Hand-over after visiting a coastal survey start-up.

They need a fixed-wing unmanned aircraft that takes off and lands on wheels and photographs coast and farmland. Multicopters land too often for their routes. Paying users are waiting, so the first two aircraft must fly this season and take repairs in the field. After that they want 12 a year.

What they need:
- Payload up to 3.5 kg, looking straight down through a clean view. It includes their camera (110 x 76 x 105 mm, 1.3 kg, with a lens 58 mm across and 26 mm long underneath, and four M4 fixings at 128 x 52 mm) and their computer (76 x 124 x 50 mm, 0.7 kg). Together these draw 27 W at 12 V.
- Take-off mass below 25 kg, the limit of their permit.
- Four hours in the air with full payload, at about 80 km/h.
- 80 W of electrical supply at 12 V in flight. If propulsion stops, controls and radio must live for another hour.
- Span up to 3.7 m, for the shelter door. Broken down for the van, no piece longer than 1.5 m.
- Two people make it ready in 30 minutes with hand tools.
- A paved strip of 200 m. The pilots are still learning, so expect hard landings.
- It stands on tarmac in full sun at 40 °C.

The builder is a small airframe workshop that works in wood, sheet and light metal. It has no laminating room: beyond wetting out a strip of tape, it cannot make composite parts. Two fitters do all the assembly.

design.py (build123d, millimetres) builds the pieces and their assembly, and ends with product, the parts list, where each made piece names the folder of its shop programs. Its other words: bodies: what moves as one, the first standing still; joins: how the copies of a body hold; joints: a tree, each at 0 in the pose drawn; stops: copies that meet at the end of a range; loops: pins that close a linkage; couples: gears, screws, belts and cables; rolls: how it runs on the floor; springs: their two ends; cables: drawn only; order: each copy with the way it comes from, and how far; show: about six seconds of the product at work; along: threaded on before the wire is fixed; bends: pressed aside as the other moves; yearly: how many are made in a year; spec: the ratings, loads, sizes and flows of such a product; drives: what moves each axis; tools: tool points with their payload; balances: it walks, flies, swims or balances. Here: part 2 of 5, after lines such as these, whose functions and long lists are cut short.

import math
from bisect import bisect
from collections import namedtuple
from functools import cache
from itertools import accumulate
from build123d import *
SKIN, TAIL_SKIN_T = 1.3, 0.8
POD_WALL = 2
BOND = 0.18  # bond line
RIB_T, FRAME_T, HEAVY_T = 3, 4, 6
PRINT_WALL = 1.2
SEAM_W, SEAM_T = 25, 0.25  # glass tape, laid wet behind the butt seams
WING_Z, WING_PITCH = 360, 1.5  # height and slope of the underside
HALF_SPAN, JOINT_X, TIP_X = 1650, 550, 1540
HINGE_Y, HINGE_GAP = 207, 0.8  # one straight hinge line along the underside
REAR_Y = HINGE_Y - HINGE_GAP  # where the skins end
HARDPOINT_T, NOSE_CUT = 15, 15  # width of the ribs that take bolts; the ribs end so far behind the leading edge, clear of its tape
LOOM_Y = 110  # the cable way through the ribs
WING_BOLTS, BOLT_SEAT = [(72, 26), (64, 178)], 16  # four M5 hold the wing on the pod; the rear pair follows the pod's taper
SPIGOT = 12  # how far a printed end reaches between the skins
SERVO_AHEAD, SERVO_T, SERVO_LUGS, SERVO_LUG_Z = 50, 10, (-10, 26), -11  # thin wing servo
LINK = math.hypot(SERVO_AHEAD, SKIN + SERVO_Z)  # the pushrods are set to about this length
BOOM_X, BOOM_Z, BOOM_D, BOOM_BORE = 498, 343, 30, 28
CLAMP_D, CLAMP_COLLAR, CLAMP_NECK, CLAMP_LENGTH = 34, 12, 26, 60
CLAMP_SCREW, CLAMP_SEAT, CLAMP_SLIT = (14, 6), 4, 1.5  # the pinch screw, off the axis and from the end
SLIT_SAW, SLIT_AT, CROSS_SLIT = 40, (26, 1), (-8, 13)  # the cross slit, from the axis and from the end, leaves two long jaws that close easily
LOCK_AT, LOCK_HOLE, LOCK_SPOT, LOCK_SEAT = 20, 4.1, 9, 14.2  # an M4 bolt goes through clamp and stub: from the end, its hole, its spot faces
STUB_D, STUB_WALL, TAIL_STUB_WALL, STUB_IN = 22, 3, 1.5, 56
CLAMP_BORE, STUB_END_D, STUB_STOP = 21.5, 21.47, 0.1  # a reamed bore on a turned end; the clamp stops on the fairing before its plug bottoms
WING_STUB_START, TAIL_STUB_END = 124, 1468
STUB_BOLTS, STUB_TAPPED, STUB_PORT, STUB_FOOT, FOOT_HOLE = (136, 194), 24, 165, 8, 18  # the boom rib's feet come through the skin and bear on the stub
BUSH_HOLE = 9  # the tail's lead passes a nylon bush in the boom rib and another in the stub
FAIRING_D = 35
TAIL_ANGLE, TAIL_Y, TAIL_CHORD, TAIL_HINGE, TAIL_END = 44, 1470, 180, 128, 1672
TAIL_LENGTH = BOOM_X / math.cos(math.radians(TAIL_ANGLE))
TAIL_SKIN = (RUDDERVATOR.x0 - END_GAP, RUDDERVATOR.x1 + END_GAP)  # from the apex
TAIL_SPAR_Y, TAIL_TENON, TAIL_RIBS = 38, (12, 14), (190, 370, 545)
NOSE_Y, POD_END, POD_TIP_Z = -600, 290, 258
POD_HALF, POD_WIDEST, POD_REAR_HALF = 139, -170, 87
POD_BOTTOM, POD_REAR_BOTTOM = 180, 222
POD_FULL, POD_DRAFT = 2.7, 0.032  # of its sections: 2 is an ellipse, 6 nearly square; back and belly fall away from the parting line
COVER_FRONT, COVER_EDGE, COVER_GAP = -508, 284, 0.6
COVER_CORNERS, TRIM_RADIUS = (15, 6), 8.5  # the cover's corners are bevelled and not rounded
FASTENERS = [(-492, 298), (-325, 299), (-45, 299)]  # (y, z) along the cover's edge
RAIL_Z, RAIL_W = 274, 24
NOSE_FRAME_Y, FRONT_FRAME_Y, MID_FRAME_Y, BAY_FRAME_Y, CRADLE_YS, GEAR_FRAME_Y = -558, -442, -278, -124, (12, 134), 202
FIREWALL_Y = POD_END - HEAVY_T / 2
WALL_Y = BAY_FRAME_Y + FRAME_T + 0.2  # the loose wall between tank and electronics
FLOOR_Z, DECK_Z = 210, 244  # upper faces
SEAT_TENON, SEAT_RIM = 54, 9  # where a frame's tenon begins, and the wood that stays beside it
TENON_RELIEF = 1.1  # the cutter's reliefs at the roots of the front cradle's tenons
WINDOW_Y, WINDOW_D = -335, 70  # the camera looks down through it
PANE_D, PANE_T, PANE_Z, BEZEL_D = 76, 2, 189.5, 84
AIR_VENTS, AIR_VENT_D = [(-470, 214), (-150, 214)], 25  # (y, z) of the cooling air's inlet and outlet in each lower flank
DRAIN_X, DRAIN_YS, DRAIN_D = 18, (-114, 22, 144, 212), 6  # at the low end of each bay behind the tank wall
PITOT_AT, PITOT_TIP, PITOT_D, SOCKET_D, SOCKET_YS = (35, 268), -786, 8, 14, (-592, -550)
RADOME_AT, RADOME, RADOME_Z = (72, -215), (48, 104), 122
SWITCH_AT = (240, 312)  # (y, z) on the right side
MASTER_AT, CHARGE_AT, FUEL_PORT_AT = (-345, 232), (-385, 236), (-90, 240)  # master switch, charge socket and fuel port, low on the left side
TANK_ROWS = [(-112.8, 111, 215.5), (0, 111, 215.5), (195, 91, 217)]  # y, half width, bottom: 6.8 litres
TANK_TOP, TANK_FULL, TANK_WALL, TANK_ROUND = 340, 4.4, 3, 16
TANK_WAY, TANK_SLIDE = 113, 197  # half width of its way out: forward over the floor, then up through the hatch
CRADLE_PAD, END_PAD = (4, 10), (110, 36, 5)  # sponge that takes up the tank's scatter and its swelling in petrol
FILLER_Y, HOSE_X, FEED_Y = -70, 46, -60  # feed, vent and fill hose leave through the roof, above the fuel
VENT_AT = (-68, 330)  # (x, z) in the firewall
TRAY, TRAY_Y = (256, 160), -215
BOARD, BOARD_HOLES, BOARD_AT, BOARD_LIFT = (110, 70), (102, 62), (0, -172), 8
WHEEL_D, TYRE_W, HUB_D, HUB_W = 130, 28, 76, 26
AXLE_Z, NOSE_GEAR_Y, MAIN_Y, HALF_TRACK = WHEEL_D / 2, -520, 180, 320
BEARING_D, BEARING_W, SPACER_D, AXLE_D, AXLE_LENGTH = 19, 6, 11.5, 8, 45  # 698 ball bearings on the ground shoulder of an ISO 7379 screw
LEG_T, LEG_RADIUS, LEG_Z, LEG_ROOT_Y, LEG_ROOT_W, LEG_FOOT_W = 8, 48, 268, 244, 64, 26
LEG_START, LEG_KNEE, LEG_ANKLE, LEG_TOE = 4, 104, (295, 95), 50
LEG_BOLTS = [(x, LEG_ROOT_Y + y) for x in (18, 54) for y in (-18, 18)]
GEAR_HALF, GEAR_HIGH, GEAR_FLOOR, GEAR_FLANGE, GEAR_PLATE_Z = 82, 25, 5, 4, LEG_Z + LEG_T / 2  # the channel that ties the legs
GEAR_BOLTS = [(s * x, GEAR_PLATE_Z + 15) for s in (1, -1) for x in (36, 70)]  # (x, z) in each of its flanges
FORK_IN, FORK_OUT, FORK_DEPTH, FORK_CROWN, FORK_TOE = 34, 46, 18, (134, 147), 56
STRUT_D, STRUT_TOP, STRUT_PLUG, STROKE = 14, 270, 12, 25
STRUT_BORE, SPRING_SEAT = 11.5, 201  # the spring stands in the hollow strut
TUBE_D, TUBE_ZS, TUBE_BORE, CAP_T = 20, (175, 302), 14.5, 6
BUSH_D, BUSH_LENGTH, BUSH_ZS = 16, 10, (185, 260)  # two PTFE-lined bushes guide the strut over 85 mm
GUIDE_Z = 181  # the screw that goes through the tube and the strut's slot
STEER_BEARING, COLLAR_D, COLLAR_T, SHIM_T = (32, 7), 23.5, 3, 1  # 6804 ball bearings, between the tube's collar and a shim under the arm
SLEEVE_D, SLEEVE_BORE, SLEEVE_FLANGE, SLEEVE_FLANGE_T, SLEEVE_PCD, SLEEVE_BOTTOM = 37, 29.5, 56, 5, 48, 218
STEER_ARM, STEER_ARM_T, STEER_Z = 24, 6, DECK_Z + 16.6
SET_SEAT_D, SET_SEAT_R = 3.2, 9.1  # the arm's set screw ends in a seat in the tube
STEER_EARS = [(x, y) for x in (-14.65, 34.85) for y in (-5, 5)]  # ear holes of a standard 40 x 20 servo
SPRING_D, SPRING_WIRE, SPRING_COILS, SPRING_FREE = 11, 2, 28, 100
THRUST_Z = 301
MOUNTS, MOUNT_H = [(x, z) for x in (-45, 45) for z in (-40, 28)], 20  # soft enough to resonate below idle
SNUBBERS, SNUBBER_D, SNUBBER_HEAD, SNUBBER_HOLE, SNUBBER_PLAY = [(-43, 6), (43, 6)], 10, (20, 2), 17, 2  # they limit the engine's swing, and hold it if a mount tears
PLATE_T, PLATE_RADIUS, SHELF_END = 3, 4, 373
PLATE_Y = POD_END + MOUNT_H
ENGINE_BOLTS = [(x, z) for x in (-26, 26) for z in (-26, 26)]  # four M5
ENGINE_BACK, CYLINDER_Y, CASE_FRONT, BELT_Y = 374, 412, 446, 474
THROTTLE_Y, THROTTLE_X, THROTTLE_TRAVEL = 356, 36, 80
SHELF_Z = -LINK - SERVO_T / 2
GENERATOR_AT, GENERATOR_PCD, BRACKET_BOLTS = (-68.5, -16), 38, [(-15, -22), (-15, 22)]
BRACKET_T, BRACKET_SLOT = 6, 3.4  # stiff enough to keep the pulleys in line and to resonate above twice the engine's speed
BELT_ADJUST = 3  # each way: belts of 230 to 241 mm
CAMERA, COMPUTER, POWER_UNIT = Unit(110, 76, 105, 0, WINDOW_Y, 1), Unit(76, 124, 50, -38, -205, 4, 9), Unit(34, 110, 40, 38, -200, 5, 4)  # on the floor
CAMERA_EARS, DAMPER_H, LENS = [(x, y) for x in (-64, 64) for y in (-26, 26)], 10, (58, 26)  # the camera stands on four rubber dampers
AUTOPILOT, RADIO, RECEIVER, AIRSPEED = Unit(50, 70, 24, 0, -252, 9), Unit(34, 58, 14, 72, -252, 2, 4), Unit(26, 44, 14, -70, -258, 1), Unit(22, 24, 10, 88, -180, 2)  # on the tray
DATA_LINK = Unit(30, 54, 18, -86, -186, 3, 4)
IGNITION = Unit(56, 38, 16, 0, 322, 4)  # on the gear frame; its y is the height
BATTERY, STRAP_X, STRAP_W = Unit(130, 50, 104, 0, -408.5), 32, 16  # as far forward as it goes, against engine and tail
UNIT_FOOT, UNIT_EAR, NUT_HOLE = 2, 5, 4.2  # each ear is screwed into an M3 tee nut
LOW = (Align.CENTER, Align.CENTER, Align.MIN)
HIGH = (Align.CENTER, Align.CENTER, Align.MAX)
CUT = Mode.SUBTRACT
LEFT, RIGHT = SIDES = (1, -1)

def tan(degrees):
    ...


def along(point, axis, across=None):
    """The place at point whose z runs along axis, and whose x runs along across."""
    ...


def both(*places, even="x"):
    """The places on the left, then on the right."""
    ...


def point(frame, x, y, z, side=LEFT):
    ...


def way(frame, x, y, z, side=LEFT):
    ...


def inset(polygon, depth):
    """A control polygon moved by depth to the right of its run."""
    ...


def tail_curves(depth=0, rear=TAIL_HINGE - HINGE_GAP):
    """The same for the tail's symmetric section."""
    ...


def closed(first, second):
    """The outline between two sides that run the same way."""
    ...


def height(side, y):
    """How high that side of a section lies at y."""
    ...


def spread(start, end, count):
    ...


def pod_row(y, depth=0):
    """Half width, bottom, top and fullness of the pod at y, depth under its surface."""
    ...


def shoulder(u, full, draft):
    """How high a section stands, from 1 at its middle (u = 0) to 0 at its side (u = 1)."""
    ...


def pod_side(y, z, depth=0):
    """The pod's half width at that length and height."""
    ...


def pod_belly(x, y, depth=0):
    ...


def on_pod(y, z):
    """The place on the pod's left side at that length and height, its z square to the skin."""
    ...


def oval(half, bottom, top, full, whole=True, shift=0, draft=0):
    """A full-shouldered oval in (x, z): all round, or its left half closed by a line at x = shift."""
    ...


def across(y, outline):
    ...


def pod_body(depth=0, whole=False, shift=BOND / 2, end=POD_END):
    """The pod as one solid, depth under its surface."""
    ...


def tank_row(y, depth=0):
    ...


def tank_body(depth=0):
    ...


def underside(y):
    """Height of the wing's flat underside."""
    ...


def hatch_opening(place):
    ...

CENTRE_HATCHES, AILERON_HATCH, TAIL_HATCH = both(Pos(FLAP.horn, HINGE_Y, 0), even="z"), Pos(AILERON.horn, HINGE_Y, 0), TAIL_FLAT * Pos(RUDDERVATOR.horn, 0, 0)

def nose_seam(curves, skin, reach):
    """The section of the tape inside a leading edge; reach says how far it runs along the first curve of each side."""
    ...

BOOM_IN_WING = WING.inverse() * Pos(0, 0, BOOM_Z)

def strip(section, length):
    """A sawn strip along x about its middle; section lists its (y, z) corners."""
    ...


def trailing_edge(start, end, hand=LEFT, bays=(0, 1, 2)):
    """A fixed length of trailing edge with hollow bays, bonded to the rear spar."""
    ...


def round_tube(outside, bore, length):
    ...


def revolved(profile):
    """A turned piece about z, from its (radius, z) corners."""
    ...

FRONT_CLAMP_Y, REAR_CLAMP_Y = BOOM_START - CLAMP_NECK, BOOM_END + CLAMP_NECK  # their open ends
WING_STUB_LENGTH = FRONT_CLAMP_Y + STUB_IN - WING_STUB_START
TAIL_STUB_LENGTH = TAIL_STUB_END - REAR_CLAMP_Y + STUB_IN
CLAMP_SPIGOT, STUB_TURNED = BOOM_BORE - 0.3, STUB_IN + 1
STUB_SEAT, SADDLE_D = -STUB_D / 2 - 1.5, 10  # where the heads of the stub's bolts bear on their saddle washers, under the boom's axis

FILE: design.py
def make_boom_clamp():
    """Bonded into the boom; its slit collar takes up the play on the stub, and a cross bolt locks it."""
    blank = revolved([(CLAMP_BORE / 2 + 0.5, 0), (CLAMP_D / 2 - 0.5, 0), (CLAMP_D / 2, 0.5), (CLAMP_D / 2, CLAMP_COLLAR), (BOOM_D / 2, CLAMP_COLLAR + 2), (BOOM_D / 2, CLAMP_NECK), (CLAMP_SPIGOT / 2, CLAMP_NECK),
                      (CLAMP_SPIGOT / 2, CLAMP_LENGTH - 0.5), (CLAMP_SPIGOT / 2 - 0.5, CLAMP_LENGTH), (CLAMP_BORE / 2, CLAMP_LENGTH), (CLAMP_BORE / 2, 0.5)])
    with BuildPart() as clamp:
        add(blank)
        with Locations(along((0, *SLIT_AT), (1, 0, 0))):
            Cylinder(SLIT_SAW / 2, CLAMP_SLIT, mode=CUT)
        with Locations((0, *CROSS_SLIT)):
            Box(2 * CLAMP_D, CLAMP_D, CLAMP_SLIT, align=(Align.CENTER, Align.MIN, Align.CENTER), mode=CUT)
        with Locations(along((0, *CLAMP_SCREW), (1, 0, 0))):
            Cylinder(3 / 2, CLAMP_D, mode=CUT)
            Cylinder(3.4 / 2, CLAMP_D, align=LOW, mode=CUT)
        with Locations(along((CLAMP_SEAT, *CLAMP_SCREW), (1, 0, 0))):
            Cylinder(6 / 2, CLAMP_D, align=LOW, mode=CUT)
        with Locations(*[along((s * LOCK_SEAT, 0, LOCK_AT), (s, 0, 0)) for s in SIDES]):
            Cylinder(LOCK_HOLE / 2, CLAMP_D, mode=CUT)
            Cylinder(LOCK_SPOT / 2, CLAMP_D, align=LOW, mode=CUT)
    return clamp.part


def stub_tube(wall, length):
    """A tube whose upper end is turned for the clamp and drilled for its cross bolt."""
    bore, step = STUB_D / 2 - wall, length - STUB_TURNED
    blank = revolved([(bore, 0), (STUB_D / 2, 0), (STUB_D / 2, step), (STUB_END_D / 2, step), (STUB_END_D / 2, length - 0.5), (STUB_END_D / 2 - 0.5, length), (bore, length)])
    with BuildPart() as tube:
        add(blank)
        with Locations(along((0, 0, length - STUB_IN + LOCK_AT), (1, 0, 0))):
            Cylinder(LOCK_HOLE / 2, 2 * STUB_D, mode=CUT)
    return tube.part


def make_wing_stub():
    tube = stub_tube(STUB_WALL, WING_STUB_LENGTH)
    with BuildPart() as stub:
        add(tube)
        with Locations(*[along((0, 0, y - WING_STUB_START), (0, 1, 0)) for y in STUB_BOLTS]):
            Cylinder(4.5 / 2, 2 * STUB_D, mode=CUT)
        with Locations(along((0, 0, STUB_PORT - WING_STUB_START), (0, -1, 0))):
            Cylinder(BUSH_HOLE / 2, STUB_D, align=LOW, mode=CUT)  # the tail's lead comes in here
    return stub.part


def make_tail_stub():
    return stub_tube(TAIL_STUB_WALL, TAIL_STUB_LENGTH)


def make_boom_fairing():
    """Cradles the stub under the wing and closes the trailing edge beside the flap. The origin lies on the boom's axis."""
    radius, nose, end, half = FAIRING_D / 2, WING_STUB_START - 28, FRONT_CLAMP_Y - STUB_STOP, JOINT_X - BOND - BOOM_X
    wing = BOOM_IN_WING.inverse()
    edge = trailing_edge(-half, half, bays=(0, 2)).moved(wing)
    with BuildPart() as fairing:
        with BuildSketch():
            with BuildLine():
                Bezier((0, nose), (9, nose + 1), (radius, nose + 20), (radius, nose + 52))
                Polyline((radius, nose + 52), (radius, end - 1), (radius - 1, end), (0, end), (0, nose))
            make_face()
        revolve(axis=Axis.Y)
        with Locations(wing * Pos(0, REAR_Y + BOND, -BOND / 2)):
            Box(100, 200, 50, align=(Align.CENTER, Align.MAX, Align.MIN), mode=CUT)
        add(edge)
        for start, stop, d in ((WING_STUB_START, end, STUB_D + BOND), (STUB_BOLTS[0] + 14, STUB_BOLTS[1] - 12, FAIRING_D - 4), (REAR_Y + 14, end - 20, FAIRING_D - 5)):
            with Locations(along((0, start, 0), (0, 1, 0))):
                Cylinder(d / 2, stop - start, align=LOW, mode=CUT)
        with Locations(*[(0, y, 0) for y in STUB_BOLTS]):
            Cylinder((SADDLE_D + 0.6) / 2, radius + 1, align=HIGH, mode=CUT)
            with Locations((0, 0, STUB_D / 2 - 0.5)):
                Box(HARDPOINT_T + 0.6, STUB_FOOT + 4, radius, align=LOW, mode=CUT)
    return fairing.part


# ======== Tail: the chord plane is z = 0

TAIL_REAR_SPAR_Y = TAIL_HINGE - HINGE_GAP - RIB_T / 2


def tail_skin(side, hand=LEFT):
    opening = hatch_opening(TAIL_HATCH)
    with BuildPart() as skin:
        with BuildSketch(Plane.YZ.offset(TAIL_SKIN[0] if side else (TAIL_SKIN[0] - TAIL_SKIN[1]) / 2)):
            add(Face(closed(tail_curves()[side], tail_curves(TAIL_SKIN_T)[side])))
        extrude(amount=TAIL_SKIN[1] - TAIL_SKIN[0], dir=(1, 0, 0))
        if side:
            extrude(opening, amount=4, both=True, mode=CUT)
        if hand == RIGHT:
            mirror(about=Plane.YZ, mode=Mode.REPLACE)
    return skin.part


def make_tail_outer_skin():
    return tail_skin(0)


def make_left_tail_inner_skin():
    return tail_skin(1)


def make_right_tail_inner_skin():
    return tail_skin(1, RIGHT)


def make_tail_spar():
    """Its tenons go into the apex and the boom's end fairing."""
    half = min(height(tail_curves(TAIL_SKIN_T + BOND)[0], TAIL_SPAR_Y + s * FRAME_T / 2) for s in SIDES)
    length = TAIL_SKIN[1] - TAIL_SKIN[0]
    with BuildPart() as web:
        with BuildSketch(Plane.XZ):
            Rectangle(length - 2 * SPIGOT, 2 * half)
            Rectangle(length + 2 * TAIL_TENON[1], TAIL_TENON[0])
        extrude(amount=FRAME_T / 2, both=True)
    return web.part


def tail_spar_section():
    """The rear spar, bevelled to lie against both skins."""
    upper = [(y, height(tail_curves(TAIL_SKIN_T + BOND)[0], TAIL_REAR_SPAR_Y + y - 0.001)) for y in (RIB_T / 2, -RIB_T / 2)]
    return [*upper, *((y, -z) for y, z in upper[::-1])]


def make_tail_rear_spar():
    return strip(tail_spar_section(), TAIL_SKIN[1] - TAIL_SKIN[0])


def make_tail_nose_tape():
    section = nose_seam(tail_curves, TAIL_SKIN_T, (0.42, 0.42))
    with BuildPart() as tape:
        with BuildSketch(Plane.YZ):
            add(section)
        extrude(amount=(TAIL_SKIN[1] - TAIL_SKIN[0]) / 2 - SPIGOT - 1, both=True)
    return tape.part


def make_tail_rib():
    front, rear = TAIL_SPAR_Y + (FRAME_T + BOND) / 2, TAIL_REAR_SPAR_Y - (RIB_T + BOND) / 2
    outline = Face(closed(*tail_curves(TAIL_SKIN_T + BOND, rear)))
    with BuildPart() as rib:
        with BuildSketch(Plane.YZ):
            add(outline)
            Rectangle(2 * front, 50, mode=CUT)
            with Locations((68, 0)):
                SlotOverall(36, 7, mode=CUT)
        extrude(amount=RIB_T / 2, both=True)
    return rib.part


def tail_end(length):
    """A hollow end of a tail panel from x = -length to 0, with a spigot beyond it and a socket for the spar."""
    rear = TAIL_REAR_SPAR_Y - RIB_T / 2 - BOND
    outside, room, bay = (Face(closed(*tail_curves(depth, to))) for depth, to in ((0, TAIL_CHORD), (TAIL_SKIN_T + 2 * BOND + PRINT_WALL, rear - PRINT_WALL), (PRINT_WALL, TAIL_CHORD - 20)))
    spigot = Face(closed(*[[loose[0][:3] + nose[3:], flat] for loose, (nose, flat) in zip(tail_curves(TAIL_SKIN_T + 2 * BOND), tail_curves(TAIL_SKIN_T + BOND, rear))]))
    with BuildPart() as end:
        with BuildSketch(Plane.YZ):
            add(outside)
        extrude(amount=length, dir=(-1, 0, 0))
        with BuildSketch(Plane.YZ):
            add(spigot)
        extrude(amount=SPIGOT, dir=(1, 0, 0))
        for hollow, start in ((room, SPIGOT), (bay, -2)):
            with BuildSketch(Plane.YZ.offset(start)):
                add(hollow)
                with Locations((TAIL_SPAR_Y, 0)):
                    Rectangle(FRAME_T + 4, 50, mode=CUT)
            extrude(amount=length + SPIGOT, dir=(-1, 0, 0), mode=CUT)
        with Locations((SPIGOT, TAIL_SPAR_Y, 0)):
            Box(2 * (SPIGOT + TAIL_TENON[1] + 1), FRAME_T + BOND, TAIL_TENON[0] + BOND, mode=CUT)
    return end.part


def make_tail_apex():
    """Joins the two panels. The origin is the apex of the leading edge."""
    half = tail_end(TAIL_SKIN[0] + 20).moved(Rot(0, TAIL_ANGLE, 0) * Pos(TAIL_SKIN[0] - BOND, 0, 0))
    with BuildPart() as apex:
        add(half)
        split(bisect_by=Plane.YZ)
        mirror(about=Plane.YZ)
    return apex.part


def make_tail_fairing():
    """The boom's white end, with the root of a tail panel along its x. The origin lies on the boom's axis."""
    def spindle(front, radius, tip):
        return Face(Wire([*Wire.make_polygon([(0, tip), (0, front), (radius - 1, front), (radius, front + 1), (radius, 70)], close=False).edges(),
                          Edge.make_bezier((radius, 70), (radius, 130), (0.6 * radius, tip - 2), (0, tip))]))

    reach, start, stop = TAIL_LENGTH - TAIL_SKIN[1] - BOND, REAR_CLAMP_Y + STUB_STOP - TAIL_Y, TAIL_STUB_END - TAIL_Y
    root = tail_end(reach).moved(Pos(reach, 0, 0))
    outside, room = spindle(start, CLAMP_D / 2, TAIL_END - TAIL_Y), spindle(stop + 3, CLAMP_D / 2 - 1.5, TAIL_END - TAIL_Y - 3)
    with BuildPart() as fairing:
        revolve(outside, Axis.Y)
        add(root)
        revolve(room, Axis.Y, mode=CUT)
        for a, b, d in ((start, stop, STUB_D + BOND), (start, stop + 4, STUB_D - 4), (start + 14, stop - 12, CLAMP_D - 4)):
            with Locations(along((0, a, 0), (0, 1, 0))):
                Cylinder(d / 2, b - a, align=LOW, mode=CUT)
        with Locations((CLAMP_D / 2, 66, 0)):
            Box(CLAMP_D / 2, 30, 8, mode=CUT)  # the servo's lead goes up into the panel
    return fairing.part

# ======== Pod

SADDLE = 0.3  # air between the shell's edge and the wing
LEG_SLOT = (LEG_ROOT_Y, LEG_Z - 4, LEG_ROOT_W + 4, 22, 3.5)  # middle, length, height, corner
SHELL_HOLES = [*((along((x, y, pod_belly(x, y)), (0, 0, -1)), d) for x, y, d in [(0, NOSE_GEAR_Y, 25), (0, WINDOW_Y, WINDOW_D), *((DRAIN_X, y, DRAIN_D) for y in DRAIN_YS)]), *((on_pod(*at), AIR_VENT_D) for at in AIR_VENTS)]
LEFT_SHELL_HOLES = [(along((PITOT_AT[0], SOCKET_YS[0] + 10, PITOT_AT[1]), (0, -1, 0)), SOCKET_D + 0.5), (along((*RADOME_AT, pod_belly(*RADOME_AT)), (0, 0, -1)), 16),
                    (on_pod(*MASTER_AT), 20), (on_pod(*CHARGE_AT), 12.2), (on_pod(*FUEL_PORT_AT), 10.2)]
RIGHT_SHELL_HOLES = [(on_pod(*SWITCH_AT), 6.2)]  # as on the left, before mirroring


def shell_opening():
    """What is trimmed off the shell, seen from the side: the hatch and the wing's saddle."""
    bevel, saddle = COVER_CORNERS[0] - COVER_GAP, [(y, underside(y) - SADDLE) for y in (0, POD_END + 30)]
    with BuildSketch() as opening:
        Polygon((COVER_FRONT, 420), (COVER_FRONT, COVER_EDGE + bevel), (COVER_FRONT + bevel, COVER_EDGE), (0, COVER_EDGE), *saddle, (POD_END + 30, 420), align=None)
        fillet(opening.vertices().filter_by_position(Axis.Y, COVER_EDGE, COVER_EDGE + bevel + 1), TRIM_RADIUS)
    return opening.sketch


def pod_shell(hand, holes):
    outside, room, opening = pod_body(), pod_body(POD_WALL, shift=-BOND, end=POD_END + 2), shell_opening()
    with BuildPart() as shell:
        add(outside)
        add(room, mode=CUT)
        with BuildSketch(Plane.YZ):
            add(opening)
            with Locations(LEG_SLOT[:2]):
                RectangleRounded(*LEG_SLOT[2:], mode=Mode.ADD)
        extrude(amount=200, both=True, mode=CUT)
        for place, d in holes:
            with Locations(place):
                Cylinder(d / 2, 36, mode=CUT)
        if hand == RIGHT:
            mirror(about=Plane.YZ, mode=Mode.REPLACE)
    return shell.part


def make_left_shell():
    return pod_shell(LEFT, SHELL_HOLES + LEFT_SHELL_HOLES)


def make_right_shell():
    return pod_shell(RIGHT, SHELL_HOLES + RIGHT_SHELL_HOLES)


def cover_outline():
    with BuildSketch() as outline:
        Polygon((COVER_FRONT + COVER_GAP, 420), (COVER_FRONT + COVER_GAP, COVER_EDGE + COVER_GAP), (-COVER_GAP, COVER_EDGE + COVER_GAP), (-COVER_GAP, 420), align=None)
        for y, bevel in zip((COVER_FRONT, 0), COVER_CORNERS):
            chamfer(outline.vertices().sort_by_distance((y, COVER_EDGE, 0))[0], bevel)
    return outline.sketch


def make_cover():
    outside, room, outline = pod_body(whole=True), pod_body(POD_WALL, whole=True, end=POD_END + 2), cover_outline()
    with BuildPart() as cover:
        with BuildSketch(Plane.YZ):
            add(outline)
        extrude(amount=200, both=True)
        add(outside, mode=Mode.INTERSECT)
        add(room, mode=CUT)
        with Locations(*both(*[on_pod(*at) for at in FASTENERS])):
            Cylinder(3.4 / 2, 12, mode=CUT)
    return cover.part


LUG_DEPTH = POD_WALL + 0.3  # of its face under the cover's outside


def lug_place(y, z):
    normal = way(on_pod(y, z), 0, 0, 1)
    return along((pod_side(y, z), y, RAIL_Z + FRAME_T), (0, 0, 1), (normal.X, normal.Y, 0))


def cover_lug(y, z):
    """Stands on the rail behind the cover's edge and holds a threaded insert."""
    face = lug_place(y, z).inverse() * on_pod(y, z) * Pos(0, 0, -LUG_DEPTH)
    heel = point(face, 0, 0, -6.5)
    with BuildPart() as lug:
        with Locations(face):
            Cylinder(8 / 2, 11, align=HIGH)
        with Locations((heel.X, 0, 0)):
            Box(7, 7, heel.Z, align=LOW)
            Box(9, 20, 2.5, align=LOW)
        with Locations(face):
            Cylinder(4 / 2, 8, align=HIGH, mode=CUT)
    return lug.part


def make_front_lug():
    return cover_lug(*FASTENERS[0])


def make_middle_lug():
    return cover_lug(*FASTENERS[1])


def make_rear_lug():
    return cover_lug(*FASTENERS[2])


def keel_tape(start, end):
    """Laid inside the belly, over the seam between the shells."""
    def section(y):
        faces = [[(x, pod_belly(x, y, POD_WALL + BOND) + lift) for x in (-SEAM_W / 2, 0, SEAM_W / 2)] for lift in (0, SEAM_T)]
        return Face(across(y, Wire.make_polygon([*faces[0], *faces[1][::-1]])))

    sections = [section(y) for y in spread(start, end, 12)]
    with BuildPart() as tape:
        loft(sections)
    return tape.part


def make_front_keel_tape():
    return keel_tape(NOSE_GEAR_Y + 20, WINDOW_Y - BEZEL_D / 2 - 1)


def make_rear_keel_tape():
    return keel_tape(WINDOW_Y + BEZEL_D / 2 + 1, POD_END - HEAVY_T - 1)


def make_window_bezel():
    """Bonded inside the belly; the pane lies in its rebate."""
    room = pod_body(POD_WALL + BOND, whole=True)
    with BuildPart() as bezel:
        with Locations((0, WINDOW_Y, PANE_Z + PANE_T)):
            Cylinder(BEZEL_D / 2, 12, align=HIGH)
            Cylinder((WINDOW_D + 1) / 2, 12, align=HIGH, mode=CUT)
            Cylinder((PANE_D + 0.3) / 2, PANE_T, align=HIGH, mode=CUT)
        add(room, mode=Mode.INTERSECT)
    return bezel.part


def frame_outline(y, top=500, thick=FRAME_T):
    """The shell's inside at the narrower face of a frame, from over the keel tape up to top."""
    narrow = y + math.copysign(thick / 2, y - POD_WIDEST)
    inside, keel = Face(oval(*pod_row(narrow, POD_WALL + BOND), draft=POD_DRAFT)), pod_belly(SEAM_W / 2, narrow, POD_WALL + BOND) + SEAM_T + BOND / 2
    with BuildSketch() as outline:
        add(inside)
        with Locations((0, keel)):
            Rectangle(400, top - keel, align=(Align.CENTER, Align.MIN), mode=Mode.INTERSECT)
    return outline.sketch


def seat_height(y):
    """Underside of the wing seat over a frame's rear face."""
    return underside(y + FRAME_T / 2) - HEAVY_T


def seat_edge(y):
    return pod_side(y, underside(y), POD_WALL) - 1


DECK_TABS, FLOOR_TAB, FLOOR_HALF = (40, 56), 30, 88


def make_nose_frame():
    outline = frame_outline(NOSE_FRAME_Y)
    with BuildPart() as frame:
        with BuildSketch(Plane.XZ):
            add(outline)
            with Locations((0, DECK_Z - HEAVY_T / 2)):
                Rectangle(DECK_TABS[0] + BOND, HEAVY_T + BOND, mode=CUT)
            with Locations(PITOT_AT):
                Circle((SOCKET_D + BOND) / 2, mode=CUT)
            with Locations((-12, 266)):
                SlotOverall(50, 26, mode=CUT)
        extrude(amount=FRAME_T / 2, both=True)
    return frame.part


def make_front_frame():
    outline = frame_outline(FRONT_FRAME_Y, RAIL_Z)
    with BuildPart() as frame:
        with BuildSketch(Plane.XZ):
            add(outline)
            with Locations((0, DECK_Z - HEAVY_T / 2)):
                Rectangle(DECK_TABS[1] + BOND, HEAVY_T + BOND, mode=CUT)
            with Locations((0, FLOOR_Z - FRAME_T / 2)):
                Rectangle(FLOOR_TAB + BOND, FRAME_T + BOND, mode=CUT)
            with Locations((0, RAIL_Z)):
                RectangleRounded(150, 44, 12, mode=CUT)
            with Locations((56, 230), (-56, 230)):
                SlotOverall(40, 22, mode=CUT)
        extrude(amount=FRAME_T / 2, both=True)
    return frame.part


def make_middle_frame():
    outline = frame_outline(MID_FRAME_Y, RAIL_Z)
    with BuildPart() as frame:
        with BuildSketch(Plane.XZ):
            add(outline)
            Polygon((-FLOOR_HALF - 1, FLOOR_Z - FRAME_T), (FLOOR_HALF + 1, FLOOR_Z - FRAME_T), (TANK_WAY, 240), (TANK_WAY, 300), (-TANK_WAY, 300), (-TANK_WAY, 240), align=None, mode=CUT)
        extrude(amount=FRAME_T / 2, both=True)
    return frame.part


def tank_section(y, more):
    """The tank's outline at y, grown by more."""
    return Face(oval(*tank_row(y, -more)))


def make_bay_frame():
    """Ends the payload bay; its sill keeps spilt fuel out of it, and the tank slides over it."""
    outline, tank = frame_outline(BAY_FRAME_Y, RAIL_Z), tank_section(0, TANK_WAY - TANK_ROWS[0][1])
    with BuildPart() as frame:
        with BuildSketch(Plane.XZ):
            add(outline)
            with Locations(*[(s * 50, FLOOR_Z - FRAME_T / 2) for s in SIDES]):
                Rectangle(FLOOR_TAB + BOND, FRAME_T + BOND, mode=CUT)
            add(tank, mode=CUT)
        extrude(amount=FRAME_T / 2, both=True)
    return frame.part


WALL_HALF, WALL_SLOT = 121, (78, 12, TANK_TOP + 5.5)  # half width under its shoulders; length, height and middle of the cables' slot


def make_tank_wall():
    """Drops into the rails' notches behind the bay frame, hangs on its shoulders, and is shut in by the cover."""
    under, over = tank_section(0, WALL_HALF - TANK_ROWS[0][1]), Face(oval(*pod_row(WALL_Y, POD_WALL + 1), draft=POD_DRAFT))
    with BuildPart() as wall:
        with BuildSketch(Plane.XZ):
            add(over)
            Rectangle(400, 2 * (RAIL_Z + FRAME_T), mode=CUT)
            add(under)
            with Locations((0, WALL_SLOT[2])):
                SlotOverall(*WALL_SLOT[:2], mode=CUT)
        extrude(amount=FRAME_T / 2, both=True)
    return wall.part


def tenon_spans(y):
    """Middle and width of a frame's two tenons."""
    outer = round(seat_edge(y)) - SEAT_RIM
    return [(s * (SEAT_TENON + outer) / 2, outer - SEAT_TENON) for s in SIDES]


def seat_tenons(y):
    with BuildSketch() as tenons:
        for x, width in tenon_spans(y):
            with Locations((x, seat_height(y))):
                Rectangle(width, 2 * HEAVY_T - 1)
    return tenons.sketch


def cradle(y):
    """Hangs the tank from the wing seat; looms and hoses pass between its horns."""
    outline, tenons, room = frame_outline(y, seat_height(y)), seat_tenons(y), tank_section(y, CRADLE_PAD[0])
    with BuildPart() as frame:
        with BuildSketch(Plane.XZ):
            add(outline)
            add(tenons)
            add(room, mode=CUT)
            with Locations((0, TANK_TOP)):
                Rectangle(2 * SEAT_TENON - 4, 60, mode=CUT)
        extrude(amount=FRAME_T / 2, both=True)
    return frame.part


def cradle_pad(y):
    """A sponge strip, stuck round the cradle's edge from horn to horn."""
    outside, inside = tank_section(y, CRADLE_PAD[0] - 0.05), tank_section(y, 0)
    with BuildPart() as pad:
        with BuildSketch(Plane.XZ):
            add(outside)
            add(inside, mode=CUT)
            with Locations((0, TANK_TOP)):
                Rectangle(2 * SEAT_TENON, 60, mode=CUT)
        extrude(amount=CRADLE_PAD[1] / 2, both=True)
    return pad.part


def make_front_pad():
    return cradle_pad(CRADLE_YS[0])


def make_rear_pad():
    return cradle_pad(CRADLE_YS[1])


def make_end_pad():
    with BuildPart() as pad:
        Box(*END_PAD, align=LOW)
    return pad.part


def make_front_cradle():
    """The whole nose hangs from the wing seat on this ring."""
    y = CRADLE_YS[0]
    blank = cradle(y)
    with BuildPart() as frame:
        add(blank)
        with BuildSketch(Plane.XZ):
            with Locations(*[(x + s * width / 2, seat_height(y) + TENON_RELIEF) for x, width in tenon_spans(y) for s in SIDES]):
                Circle(TENON_RELIEF)
        extrude(amount=FRAME_T, both=True, mode=CUT)
    return frame.part


def make_rear_cradle():
    return cradle(CRADLE_YS[1])


def unit_ears(unit):
    """Where a bought box is screwed down."""
    return [(unit.x + s * (unit.length / 2 + UNIT_EAR), unit.y) for s in SIDES]


GEAR_FRAME_PORTS = [(s * 38, TANK_TOP + 10) for s in SIDES]  # engine looms and hoses; below them the frame is closed between tank and ignition


def make_gear_frame():
    outline, tenons = frame_outline(GEAR_FRAME_Y, seat_height(GEAR_FRAME_Y)), seat_tenons(GEAR_FRAME_Y)
    with BuildPart() as frame:
        with BuildSketch(Plane.XZ):
            add(outline)
            add(tenons)
            with Locations(*GEAR_BOLTS):
                Circle(5.2 / 2, mode=CUT)
            with Locations(*GEAR_FRAME_PORTS):
                RectangleRounded(26, 22, 3, mode=CUT)
            with Locations(*unit_ears(IGNITION)):
                Circle(NUT_HOLE / 2, mode=CUT)
        extrude(amount=FRAME_T / 2, both=True)
    return frame.part


PORT_X, PORT_Z = 66, 310
FIREWALL_PORTS, GROMMET_HOLE = [(-PORT_X, PORT_Z), (PORT_X, PORT_Z)], 21  # leads on the right, fuel on the left

def make_firewall():
    outline = frame_outline(FIREWALL_Y, underside(POD_END) - SADDLE, HEAVY_T)
    with BuildPart() as wall:
        with BuildSketch(Plane.XZ):
            add(outline)
            with Locations(*GEAR_BOLTS):
                Circle(5.2 / 2, mode=CUT)
            for holes, d in ((MOUNTS, 7.5), (SNUBBERS, 6.5)):
                with Locations(*[(x, THRUST_Z + z) for x, z in holes]):
                    Circle(d / 2, mode=CUT)
            with Locations(VENT_AT):
                Circle(4.5 / 2, mode=CUT)
            with Locations(*FIREWALL_PORTS):
                Circle(GROMMET_HOLE / 2, mode=CUT)
        extrude(amount=HEAVY_T / 2, both=True)
    return wall.part


def make_wing_seat():
    """In the wing's frame, under its flat underside."""
    rear = (POD_END - HEAVY_T) / math.cos(math.radians(WING_PITCH))
    edge = [(seat_edge(y), y) for y in spread(4, rear, 6)]
    with BuildPart() as seat:
        with BuildSketch():
            with BuildLine():
                Spline(edge)
                Spline([(-x, y) for x, y in edge])
                for x, y in (edge[0], edge[-1]):
                    Line((x, y), (-x, y))
            make_face()
            with Locations((0, LOOM_Y)):
                Circle(20.4 / 2, mode=CUT)
                with GridLocations(0, 104, 1, 2):
                    RectangleRounded(76, 56, 12, mode=CUT)
            with Locations((0, LEG_ROOT_Y)):
                RectangleRounded(120, 50, 4, mode=CUT)
            with Locations(*[(s * x, y) for s in SIDES for x, y in WING_BOLTS]):
                Circle(6.5 / 2, mode=CUT)
            for y in (*CRADLE_YS, GEAR_FRAME_Y):
                for x, width in tenon_spans(y):
                    with Locations((x, y / math.cos(math.radians(WING_PITCH)) + 0.08)):
                        Rectangle(width + BOND, FRAME_T + 2 * BOND, mode=CUT)
        extrude(amount=-HEAVY_T)
    return seat.part


TRAY_SCREWS = [(122, TRAY_Y + s * 55) for s in SIDES]


FILL_HOSE_AT = (124, FUEL_PORT_AT[0])  # where it comes up through the rail


def make_rail():
    """Runs along the hatch's edge; it carries the cover's lugs, the avionics tray and the tank wall."""
    stations = spread(COVER_FRONT - 6, CRADLE_YS[0] - FRAME_T / 2 - BOND / 2, 12)
    edge = [(min(pod_side(y, RAIL_Z + z, POD_WALL + BOND) for z in (0, FRAME_T)), y) for y in stations]
    inner = [(x - RAIL_W, y) for x, y in edge if y < TANK_ROWS[0][0] - TANK_SLIDE]
    with BuildPart() as rail:
        with BuildSketch():
            with BuildLine():
                Spline(edge)
                Spline(inner)
                Line(edge[0], inner[0])
                Polyline(inner[-1], (TANK_WAY, TANK_ROWS[0][0] - TANK_SLIDE), (TANK_WAY, stations[-1]), edge[-1])
            make_face()
            with Locations((0, WALL_Y)):
                Rectangle(2 * WALL_HALF + 0.6, FRAME_T + 0.3, mode=CUT)
            with Locations(*TRAY_SCREWS):
                Circle(NUT_HOLE / 2, mode=CUT)
            with Locations(FILL_HOSE_AT):
                Circle(7 / 2, mode=CUT)
        extrude(amount=FRAME_T / 2, both=True)
    return rail.part


FLOOR_NUTS, DAMPERS = [at for unit in (COMPUTER, POWER_UNIT) for at in unit_ears(unit)], [(CAMERA.x + x, CAMERA.y + y) for x, y in CAMERA_EARS]


def make_payload_floor():
    front, rear = FRONT_FRAME_Y + FRAME_T / 2, BAY_FRAME_Y - FRAME_T / 2
    edge = [(52, front), (72, -395), (FLOOR_HALF, -320), (FLOOR_HALF, rear)]
    with BuildPart() as floor:
        with BuildSketch():
            Polygon(*edge, *[(-x, y) for x, y in edge[::-1]], align=None)
            with Locations((0, front), *[(s * 50, rear) for s in SIDES]):
                Rectangle(FLOOR_TAB, 2 * FRAME_T)
            with Locations((0, WINDOW_Y)):
                Circle((BEZEL_D + 4) / 2, mode=CUT)
            with Locations((COMPUTER.x, COMPUTER.y), (POWER_UNIT.x, POWER_UNIT.y)):
                SlotOverall(90, 22, rotation=90, mode=CUT)
            with Locations(RADOME_AT):
                Circle(6.5 / 2, mode=CUT)  # SMA port
            with Locations(*[(a * STRAP_X, BATTERY.y + b * (BATTERY.width / 2 + 0.75)) for a in SIDES for b in SIDES]):
                Rectangle(STRAP_W + 2, FRAME_T, mode=CUT)
            with Locations(*FLOOR_NUTS):
                Circle(NUT_HOLE / 2, mode=CUT)
            with Locations(*DAMPERS):
                Circle(5.5 / 2, mode=CUT)
        extrude(amount=-FRAME_T)
    return floor.part


SLEEVE_SCREWS = [(a * SLEEVE_PCD / math.sqrt(8), b * SLEEVE_PCD / math.sqrt(8)) for a in SIDES for b in SIDES]
DECK_PILOTS = [(x, LINK + y) for x, y in STEER_EARS]


def make_nose_deck():
    """Carries the nose leg's sleeve and the steering servo. The origin lies on the leg's axis."""
    front, rear = NOSE_FRAME_Y + FRAME_T / 2 - NOSE_GEAR_Y, FRONT_FRAME_Y - FRAME_T / 2 - NOSE_GEAR_Y
    with BuildPart() as deck:
        with BuildSketch():
            Polygon((40, front), (52, 0), (52, rear), (-52, rear), (-52, 0), (-40, front), align=None)
            for y, tab in zip((front, rear), DECK_TABS):
                with Locations((0, y)):
                    Rectangle(tab, 2 * FRAME_T)
            Circle((SLEEVE_D + 0.3) / 2, mode=CUT)
            with Locations(*SLEEVE_SCREWS):
                Circle(4.3 / 2, mode=CUT)
            with Locations((10.1, LINK)):
                Rectangle(40.9, 20.5, mode=CUT)  # window for a standard servo
            with Locations(*DECK_PILOTS):
                Circle(2 / 2, mode=CUT)
        extrude(amount=-HEAVY_T)
    return deck.part


TRAY_UNITS = (AUTOPILOT, RADIO, RECEIVER, AIRSPEED, DATA_LINK)
TRAY_NUTS = [at for unit in TRAY_UNITS for at in unit_ears(unit)]
BOARD_POSTS = [(BOARD_AT[0] + a * BOARD_HOLES[0] / 2, BOARD_AT[1] + b * BOARD_HOLES[1] / 2) for a in SIDES for b in SIDES]
TRAY_CLEAR = [*BOARD_POSTS, *((s * x, y) for s in SIDES for x, y in TRAY_SCREWS)]
TRAY_PORTS = [(72, -208), (-45, -216)]


def make_avionics_tray():
    """Comes out with autopilot, radios and board as one module."""
    with BuildPart() as tray:
        with BuildSketch():
            with Locations((0, TRAY_Y)):
                RectangleRounded(*TRAY, 10)
            with Locations(BOARD_AT):
                RectangleRounded(80, 40, 10, mode=CUT)
            with Locations(*TRAY_PORTS):
                SlotOverall(26, 14, mode=CUT)
            with Locations(*TRAY_CLEAR):
                Circle(3.4 / 2, mode=CUT)
            with Locations(*TRAY_NUTS):
                Circle(NUT_HOLE / 2, mode=CUT)
        extrude(amount=FRAME_T)
    return tray.part


def make_distribution_board():
    with BuildPart() as board:
        with BuildSketch():
            Rectangle(*BOARD)
            with GridLocations(*BOARD_HOLES, 2, 2):
                Circle(3.2 / 2, mode=CUT)
        extrude(amount=1.6)
    return board.part


def on_tank(x, y, heading):
    """The place on the tank's roof, its x toward heading."""
    half, bottom, top, full = tank_row(y)
    return along((x, y, (top + bottom) / 2 + (top - bottom) / 2 * shoulder(abs(x) / half, full, 0)), (0, 0, 1), heading)


TANK_HOLES = [(on_tank(0, FILLER_Y, (1, 0, 0)), 25), (on_tank(HOSE_X, FEED_Y, (0, 1, 0)), 10), (on_tank(-HOSE_X, FUEL_PORT_AT[0], (0, 1, 0)), 10), (on_tank(HOSE_X, FUEL_PORT_AT[0], (1, 0, 0)), 10)]  # filler, feed, vent, fill


def make_tank():
    outside, room = tank_body(), tank_body(TANK_WALL)
    with BuildPart() as tank:
        add(outside)
        add(room, mode=CUT)
        for place, d in TANK_HOLES:
            with Locations(place):
                Cylinder(d / 2, 16, mode=CUT)
    return tank.part


def make_pitot_socket():
    length = SOCKET_YS[1] - SOCKET_YS[0]
    return revolved([((PITOT_D + 0.1) / 2, 0), (SOCKET_D / 2, 0), (SOCKET_D / 2, length - 2), (SOCKET_D / 2 - 2, length), ((PITOT_D + 0.1) / 2, length)])


def make_radome():
    """The dark fin under the belly's left side, over the data link's antenna."""
    def drop(z, width, length):
        nose, tail = (RADOME_AT[0], RADOME_AT[1] - 0.4 * length, z), (RADOME_AT[0], RADOME_AT[1] + 0.6 * length, z)
        return Face(Wire([Edge.make_bezier(nose, (nose[0] + s * 0.62 * width, nose[1], z), (nose[0] + s * 0.72 * width, nose[1] + 0.55 * length, z), tail) for s in SIDES]))

    width, length = RADOME
    outside = [drop(z, width - less, length - less) for z, less in ((RADOME_Z, 10), (RADOME_Z + 5, 2), (POD_BOTTOM + 30, 0))]
    room = [drop(z, width - less, length - 1.6 * less) for z, less in ((RADOME_Z + 2, 13), (RADOME_Z + 7, 6), (POD_BOTTOM + 31, 4))]
    pod = pod_body(-BOND / 2)
    with BuildPart() as radome:
        loft(outside, ruled=True)
        loft(room, ruled=True, mode=CUT)
        add(pod, mode=CUT)
    return radome.part


# ======== Landing gear

LEG_SLOPE = math.degrees(math.atan2(LEG_Z - LEG_ANKLE[1], LEG_ANKLE[0] - LEG_KNEE))
LEG_SLANT = Plane((LEG_KNEE, 0, LEG_Z), x_dir=(1, 0, -tan(LEG_SLOPE)), z_dir=(tan(LEG_SLOPE), 0, 1))
LEG_RUN = math.hypot(LEG_ANKLE[0] - LEG_KNEE, LEG_Z - LEG_ANKLE[1])
LEG_TAPER = (24, LEG_RUN - 26)  # along the slant, from the knee


def main_leg(hand):
    """A leaf spring that sweeps forward and narrows between its two bends."""
    line = [(LEG_START, LEG_Z), (LEG_KNEE, LEG_Z), LEG_ANKLE, (LEG_ANKLE[0], LEG_TOE)]
    plan = [(-200, LEG_ROOT_Y, LEG_ROOT_W), (LEG_TAPER[0], LEG_ROOT_Y, LEG_ROOT_W), (LEG_TAPER[1], MAIN_Y, LEG_FOOT_W), (LEG_RUN + 100, MAIN_Y, LEG_FOOT_W)]
    with BuildPart() as leg:
        with BuildSketch(Plane.XZ):
            with BuildLine():
                upper, lower = inset(line, -LEG_T / 2), inset(line, LEG_T / 2)
                FilletPolyline(upper, radius=LEG_RADIUS + LEG_T)
                FilletPolyline(lower, radius=LEG_RADIUS)
                Line(upper[0], lower[0])
                Line(upper[-1], lower[-1])
            make_face()
        extrude(amount=400, both=True)
        with BuildSketch(LEG_SLANT):
            Polygon(*[(s, y - w / 2) for s, y, w in plan], *[(s, y + w / 2) for s, y, w in plan[::-1]], align=None)
        extrude(amount=200, both=True, mode=Mode.INTERSECT)
        with Locations(*[(x, y, LEG_Z) for x, y in LEG_BOLTS]):
            Cylinder(6 / 2, 2 * LEG_T, mode=CUT)
        with Locations(along((LEG_ANKLE[0], MAIN_Y, AXLE_Z), (1, 0, 0))):
            Cylinder(AXLE_D / 2, 2 * LEG_T, mode=CUT)
        if hand == RIGHT:
            mirror(about=Plane.YZ, mode=Mode.REPLACE)
    return leg.part


def make_left_leg():
    return main_leg(LEFT)


def make_right_leg():
    return main_leg(RIGHT)


GEAR_WIDTH, GEAR_LIGHTENING = POD_END - HEAVY_T - GEAR_FRAME_Y - FRAME_T / 2, [s * x for s in SIDES for x in (36, 68)]


def make_gear_plate():
    """A channel that ties the two legs together, bolted between gear frame and firewall. The origin lies in the middle of its underside."""
    with BuildPart() as plate:
        with BuildSketch(Plane.YZ):
            Rectangle(GEAR_WIDTH, GEAR_HIGH, align=(Align.CENTER, Align.MIN))
            with Locations((0, GEAR_FLOOR)):
                Rectangle(GEAR_WIDTH - 2 * GEAR_FLANGE, GEAR_HIGH, align=(Align.CENTER, Align.MIN), mode=CUT)
        extrude(amount=GEAR_HALF, both=True)
        with Locations(*[(x, 0, 0) for x in GEAR_LIGHTENING]):
            Cylinder(18 / 2, 2 * GEAR_HIGH, mode=CUT)
        with Locations(*[(s * x, y - LEG_ROOT_Y, 0) for s in SIDES for x, y in LEG_BOLTS]):
            Cylinder(6.4 / 2, 2 * GEAR_HIGH, mode=CUT)
        with Locations(*[along((x, 0, z - GEAR_PLATE_Z), (0, 1, 0)) for x, z in GEAR_BOLTS]):
            Cylinder(5.2 / 2, GEAR_WIDTH, mode=CUT)
    return plate.part


FORK_PIN, FORK_PIN_Z = 16, sum(FORK_CROWN) / 2 + 0.5


def fork_arch():
    with BuildSketch() as arch:
        with Locations((0, FORK_TOE)):
            Rectangle(FORK_OUT, FORK_CROWN[1] - FORK_TOE, align=(Align.CENTER, Align.MIN))
        fillet(arch.vertices().group_by(Axis.Y)[-1], 16)
        with Locations((0, FORK_CROWN[0])):
            RectangleRounded(FORK_IN, 200, 14, align=(Align.CENTER, Align.MAX), mode=CUT)
    return arch.sketch


def make_fork():
    arch = fork_arch()
    with BuildPart() as fork:
        with BuildSketch(Plane.XZ):
            add(arch)
        extrude(amount=FORK_DEPTH / 2, both=True)
        with Locations((0, 0, FORK_CROWN[1])):
            Cylinder(STRUT_PLUG / 2, 40, mode=CUT)
        with Locations(along((0, 0, FORK_PIN_Z), (0, 1, 0))):
            Cylinder(3 / 2, 40, mode=CUT)
        with Locations(along((0, 0, AXLE_Z), (1, 0, 0))):
            Cylinder(AXLE_D / 2, 2 * FORK_OUT, mode=CUT)
    return fork.part


STRUT_RUN, STRUT_SLIP, STRUT_FOOT = STRUT_D - 0.03, STRUT_PLUG - 0.04, FORK_CROWN[0] + 1
GUIDE_D, GUIDE_SLOT = 4, 4.1  # shoulder of the guide screw


def make_strut():
    """Slides in the steering tube's bushes; its slot steers it and ends its stroke. It is turned in the fork until the pin goes through, and bonded."""
    blank = revolved([(0, STRUT_FOOT), (STRUT_SLIP / 2 - 0.5, STRUT_FOOT), (STRUT_SLIP / 2, STRUT_FOOT + 0.5), (STRUT_SLIP / 2, FORK_CROWN[1]), (STRUT_RUN / 2, FORK_CROWN[1]),
                      (STRUT_RUN / 2, STRUT_TOP - 0.5), (STRUT_RUN / 2 - 0.5, STRUT_TOP), (STRUT_BORE / 2, STRUT_TOP), (STRUT_BORE / 2, SPRING_SEAT), (0, SPRING_SEAT)])
    with BuildPart() as strut:
        add(blank)
        with Locations(along((0, 0, FORK_PIN_Z), (0, 1, 0))):
            Cylinder(3 / 2, 2 * STRUT_D, mode=CUT)
        with BuildSketch(Plane.XZ):
            with Locations((0, GUIDE_Z - STROKE / 2)):
                SlotCenterToCenter(STROKE, GUIDE_SLOT, rotation=90)
        extrude(amount=STRUT_D, both=True, mode=CUT)
    return strut.part


SET_SCREW_Z, CAP_PIN_Z, TUBE_RUN = STEER_Z - STEER_ARM_T / 2, TUBE_ZS[1] - CAP_T / 2, TUBE_D - 0.01
BUSH_SEATS = BUSH_ZS[0] + BUSH_LENGTH, BUSH_ZS[1]  # the shoulders that the bushes are pressed against


def make_steering_tube():
    """Turns in the sleeve's bearings, and holds the bushes, the guide screw and the spring's cap."""
    low, top = TUBE_ZS
    blank = revolved([(BUSH_D / 2 + 0.3, low), (TUBE_D / 2 - 0.3, low), (TUBE_D / 2, low + 0.3), (TUBE_D / 2, SLEEVE_BOTTOM - COLLAR_T), (COLLAR_D / 2, SLEEVE_BOTTOM - COLLAR_T), (COLLAR_D / 2, SLEEVE_BOTTOM),
                      (TUBE_RUN / 2, SLEEVE_BOTTOM), (TUBE_RUN / 2, top - 0.5), (TUBE_RUN / 2 - 0.5, top), (BUSH_D / 2 + 0.3, top), (BUSH_D / 2, top - 0.3), (BUSH_D / 2, BUSH_SEATS[1]), (TUBE_BORE / 2, BUSH_SEATS[1]),
                      (TUBE_BORE / 2, BUSH_SEATS[0]), (BUSH_D / 2, BUSH_SEATS[0]), (BUSH_D / 2, low + 0.3)])
    with BuildPart() as tube:
        add(blank)
        for z, d in ((GUIDE_Z, GUIDE_D), (CAP_PIN_Z, 3)):
            with Locations(along((0, 0, z), (0, 1, 0))):
                Cylinder(d / 2, 2 * TUBE_D, mode=CUT)
        with Locations(along((-SET_SEAT_R, 0, SET_SCREW_Z), (-1, 0, 0))):
            Cylinder(SET_SEAT_D / 2, TUBE_D, align=LOW, mode=CUT)
    return tube.part


CAP_D = BUSH_D - 0.1


def make_spring_cap():
    """Pinned in the top of the steering tube."""
    with BuildPart() as cap:
        Cylinder(CAP_D / 2, CAP_T)
        chamfer(cap.edges().filter_by(GeomType.CIRCLE).sort_by(Axis.Z)[0], 0.3)
        with Locations(along((0, 0, 0), (0, 1, 0))):
            Cylinder(3 / 2, 2 * CAP_D, mode=CUT)
    return cap.part


SLEEVE_TOP, SLEEVE_SEAT, RING_SEAT = STEER_Z - STEER_ARM_T - SHIM_T, DECK_Z - HEAVY_T, STEER_BEARING[0] - 0.02


def make_sleeve():
    """Houses the nose leg's two ball bearings; its flange bears up against the deck."""
    under, seat, deep = SLEEVE_SEAT - SLEEVE_FLANGE_T, RING_SEAT / 2, STEER_BEARING[1]
    blank = revolved([(seat + 0.3, SLEEVE_BOTTOM), (SLEEVE_D / 2, SLEEVE_BOTTOM), (SLEEVE_D / 2, under), (SLEEVE_FLANGE / 2, under), (SLEEVE_FLANGE / 2, SLEEVE_SEAT), (SLEEVE_D / 2, SLEEVE_SEAT),
                      (SLEEVE_D / 2, SLEEVE_TOP - 0.5), (SLEEVE_D / 2 - 0.5, SLEEVE_TOP), (seat + 0.3, SLEEVE_TOP), (seat, SLEEVE_TOP - 0.3), (seat, SLEEVE_TOP - deep), (SLEEVE_BORE / 2, SLEEVE_TOP - deep),
                      (SLEEVE_BORE / 2, SLEEVE_BOTTOM + deep), (seat, SLEEVE_BOTTOM + deep), (seat, SLEEVE_BOTTOM + 0.3)])
    with BuildPart() as sleeve:
        add(blank)
        with Locations(*[(x, y, SLEEVE_SEAT) for x, y in SLEEVE_SCREWS]):
            Cylinder(4 / 2, 3 * SLEEVE_FLANGE_T, mode=CUT)
    return sleeve.part


STEER_SPACER = (COLLAR_D, TUBE_D + 0.1, SLEEVE_TOP - SLEEVE_BOTTOM - 2 * STEER_BEARING[1])  # outside, bore, length between the inner rings


def make_steering_spacer():
    return round_tube(*STEER_SPACER)


STEER_HUB = 32


def make_steering_arm():
    with BuildPart() as arm:
        with BuildSketch():
            Circle(STEER_HUB / 2)
            with Locations((STEER_ARM / 2, 0)):
                SlotCenterToCenter(STEER_ARM, 10)
            Circle(TUBE_D / 2, mode=CUT)
            with Locations((STEER_ARM, 0)):
                Circle(2 / 2, mode=CUT)
        extrude(amount=-STEER_ARM_T)
        with Locations(along((0, 0, -STEER_ARM_T / 2), (-1, 0, 0))):
            Cylinder(3 / 2, STEER_HUB, align=LOW, mode=CUT)
    return arm.part


SPRING_FITTED = TUBE_ZS[1] - CAP_T - SPRING_SEAT


def make_nose_spring():
    return round_tube(SPRING_D, SPRING_D - 2 * SPRING_WIRE, SPRING_FITTED)


SPACER_BORE = AXLE_D + 0.1
INNER_SPACER, SIDE_SPACER, LEG_SPACER = HUB_W - 2 * BEARING_W, (FORK_IN - HUB_W) / 2, HALF_TRACK - HUB_W / 2 - LEG_ANKLE[0] - LEG_T / 2


def make_bearing_spacer():
    return round_tube(SPACER_D, SPACER_BORE, INNER_SPACER)


def make_side_spacer():
    return round_tube(SPACER_D, SPACER_BORE, SIDE_SPACER)


def make_leg_spacer():
    return round_tube(SPACER_D, SPACER_BORE, LEG_SPACER)


# ======== Power module: y runs along the crankshaft

PLATE_HALF, PLATE_TOP, PLATE_HOLE, SHELF_HALF, SHELF_STEP = 56, 39, 46, 33, PLATE_Y + 19
PLATE_HOLES = [(MOUNTS, 6.4), (ENGINE_BOLTS, 5.5), (SNUBBERS, SNUBBER_HOLE), ([(0, 0)], PLATE_HOLE)]
THROTTLE_LUGS = [(THROTTLE_X + SERVO_LUG_Z, THROTTLE_Y - lug) for lug in SERVO_LUGS]


def make_engine_plate():
    """Stands on the rubber mounts; its shelf carries the throttle servo."""
    low = SHELF_Z - PLATE_T
    with BuildPart() as plate:
        with BuildSketch(Plane.YZ):
            with BuildLine():
                FilletPolyline((PLATE_Y, PLATE_TOP), (PLATE_Y, low), (SHELF_END, low), radius=PLATE_RADIUS + PLATE_T)
                FilletPolyline((PLATE_Y + PLATE_T, PLATE_TOP), (PLATE_Y + PLATE_T, SHELF_Z), (SHELF_END, SHELF_Z), radius=PLATE_RADIUS)
                Line((PLATE_Y, PLATE_TOP), (PLATE_Y + PLATE_T, PLATE_TOP))
                Line((SHELF_END, low), (SHELF_END, SHELF_Z))
            make_face()
        extrude(amount=PLATE_HALF, both=True)
        with Locations(*[(s * (SHELF_HALF + 20), SHELF_STEP, SHELF_Z) for s in SIDES]):
            Box(40, 100, 20, align=(Align.CENTER, Align.MIN, Align.CENTER), mode=CUT)
        for holes, d in PLATE_HOLES:
            with Locations(*[along((x, PLATE_Y, z), (0, 1, 0)) for x, z in holes]):
                Cylinder(d / 2, 4 * PLATE_T, mode=CUT)
        with Locations(*[(x, y, SHELF_Z) for x, y in THROTTLE_LUGS]):
            Cylinder(2.4 / 2, 4 * PLATE_T, mode=CUT)
    return plate.part


STANDOFF_D, STANDOFF_BORE, STANDOFF_LENGTH = 10, 6, ENGINE_BACK - PLATE_Y - PLATE_T


def make_engine_standoff():
    return round_tube(STANDOFF_D, STANDOFF_BORE, STANDOFF_LENGTH)


GROMMET_LIP = 2
SNUBBER_LENGTH, SNUBBER_BORE = MOUNT_H + PLATE_T + GROMMET_LIP + SNUBBER_PLAY + SNUBBER_HEAD[1], 5.2


def make_snubber():
    """Bolted to the firewall. It stands free in a grommet of the engine plate, with its head behind the plate."""
    neck = SNUBBER_LENGTH - SNUBBER_HEAD[1]
    return revolved([(SNUBBER_BORE / 2, 0), (SNUBBER_D / 2 - 0.3, 0), (SNUBBER_D / 2, 0.3), (SNUBBER_D / 2, neck), (SNUBBER_HEAD[0] / 2, neck), (SNUBBER_HEAD[0] / 2, SNUBBER_LENGTH), (SNUBBER_BORE / 2, SNUBBER_LENGTH)])


GENERATOR_BOLTS = [(GENERATOR_AT[0], GENERATOR_AT[1] + s * GENERATOR_PCD / 2) for s in SIDES]


def make_generator_bracket():
    """Its slots let the generator slide out to tighten the belt."""
    x, z = GENERATOR_AT
    with BuildPart() as bracket:
        with BuildSketch(Plane.XZ) as outline:
            Polygon((-8, 29), (-24, 29), (x - 23, z + 27), (x - 23, z - 27), (-40, z - 27), (-8, -29), align=None)
            fillet(outline.vertices(), 5)
            Circle(17, mode=CUT)
            with Locations(GENERATOR_AT):
                SlotCenterToCenter(2 * BELT_ADJUST, 28, mode=CUT)
            with Locations(*GENERATOR_BOLTS):
                SlotCenterToCenter(2 * BELT_ADJUST, BRACKET_SLOT, mode=CUT)
            with Locations(*BRACKET_BOLTS):
                Circle(4.5 / 2, mode=CUT)
        extrude(amount=BRACKET_T / 2, both=True)
    return bracket.part


PROP_WASHER = (34, 10.4, 4)  # outside, bore, thickness


def make_propeller_washer():
    return round_tube(*PROP_WASHER)


# ======== Bought pieces

def cap_screw(d, length):
    """ISO 4762."""
    head, key = {2: (3.8, 1.5), 3: (5.5, 2.5), 4: (7, 3), 5: (8.5, 4), 6: (10, 5)}[d]
    return socket_screw(d, length, key, [(head / 2, 0), (head / 2, 0.9 * d), (head / 2 - 0.1 * d, d), (0, d)])


def button_screw(d, length):
    """ISO 7380."""
    head, key, high = {3: (5.7, 2, 1.65), 4: (7.6, 2.5, 2.2), 5: (9.5, 3, 2.75)}[d]
    return socket_screw(d, length, key, [(head / 2, 0), (head / 2, 0.15 * high), (0.455 * head, 0.4 * high), (0.35 * head, 0.78 * high), (0.24 * head, high), (0, high)])


def socket_screw(d, length, key, head):
    blank, high = revolved([(0, -length), (0.38 * d, -length), (d / 2, 0.12 * d - length), (d / 2, 0), *head]), head[-1][1]
    with BuildPart() as screw:
        add(blank)
        with BuildSketch(Plane.XY.offset(high)):
            RegularPolygon(key / 2, 6, major_radius=False)
        extrude(amount=-0.55 * high, mode=CUT)
    return screw.part


def pan_screw(d, length, head, high, tip):
    """Cross-recessed: ISO 7045, or a tapping screw with a pointed tip."""
    blank = revolved([(0, -length), (0.1 * d if tip > d / 2 else 0.38 * d, -length), (d / 2, tip - length), (d / 2, 0), (head / 2, 0), (head / 2, 0.5 * high), (0.32 * head, high), (0, high)])
    with BuildPart() as screw:
        add(blank)
        with Locations((0, 0, high)):
            Box(0.5 * head, 0.12 * head, high, mode=CUT)
            Box(0.12 * head, 0.5 * head, high, mode=CUT)
    return screw.part


def tapping_screw(d, length):
    return pan_screw(d, length, 1.9 * d, 0.83 * d, 0.8 * d)


def hex_nut(d, flats, high, collar=0):
    with BuildPart() as nut:
        with BuildSketch():
            RegularPolygon(flats / 2, 6, major_radius=False)
        extrude(amount=high)
        if collar:
            with Locations((0, 0, high)):
                Cone(0.47 * flats, 0.4 * flats, collar, align=LOW)
        Hole(d / 2)
    return nut.part


def pin(d, low, top):
    return revolved([(0, low), (0.4 * d, low), (d / 2, low + 0.1 * d), (d / 2, top - 0.1 * d), (0.4 * d, top), (0, top)])


def insert(d, length):
    return revolved([(d / 2, 0), (d / 2, -length), ((d + 1) / 2, -length), ((d + 1) / 2, 0)])


def tee_nut(d, barrel, length, flange, thick):
    with BuildPart() as nut:
        Cylinder(flange / 2, thick, align=LOW)
        Cylinder(barrel / 2, length, align=HIGH)
        Hole(d / 2)
    return nut.part


def grommet(hole, bore, wall, lip):
    r, z = hole / 2, wall / 2
    half = [(bore / 2, z + GROMMET_LIP - 1), (bore / 2 + 1, z + GROMMET_LIP), (r + lip - 1, z + GROMMET_LIP), (r + lip, z + GROMMET_LIP - 1), (r + lip, z), (r, z)]
    return revolved([*half, *((x, -z) for x, z in half[::-1])])


def make_grommet():
    return grommet(GROMMET_HOLE, GROMMET_HOLE - 4, HEAVY_T, 2.5)


def make_snubber_grommet():
    return grommet(SNUBBER_HOLE, SNUBBER_D + 2 * SNUBBER_PLAY, PLATE_T, 2)


def make_cable_bush():
    return revolved([(3.2, -6.5), (BUSH_HOLE / 2, -6.5), (BUSH_HOLE / 2, 0), (5.5, 0), (5.5, 0.8), (3.2, 0.8)])
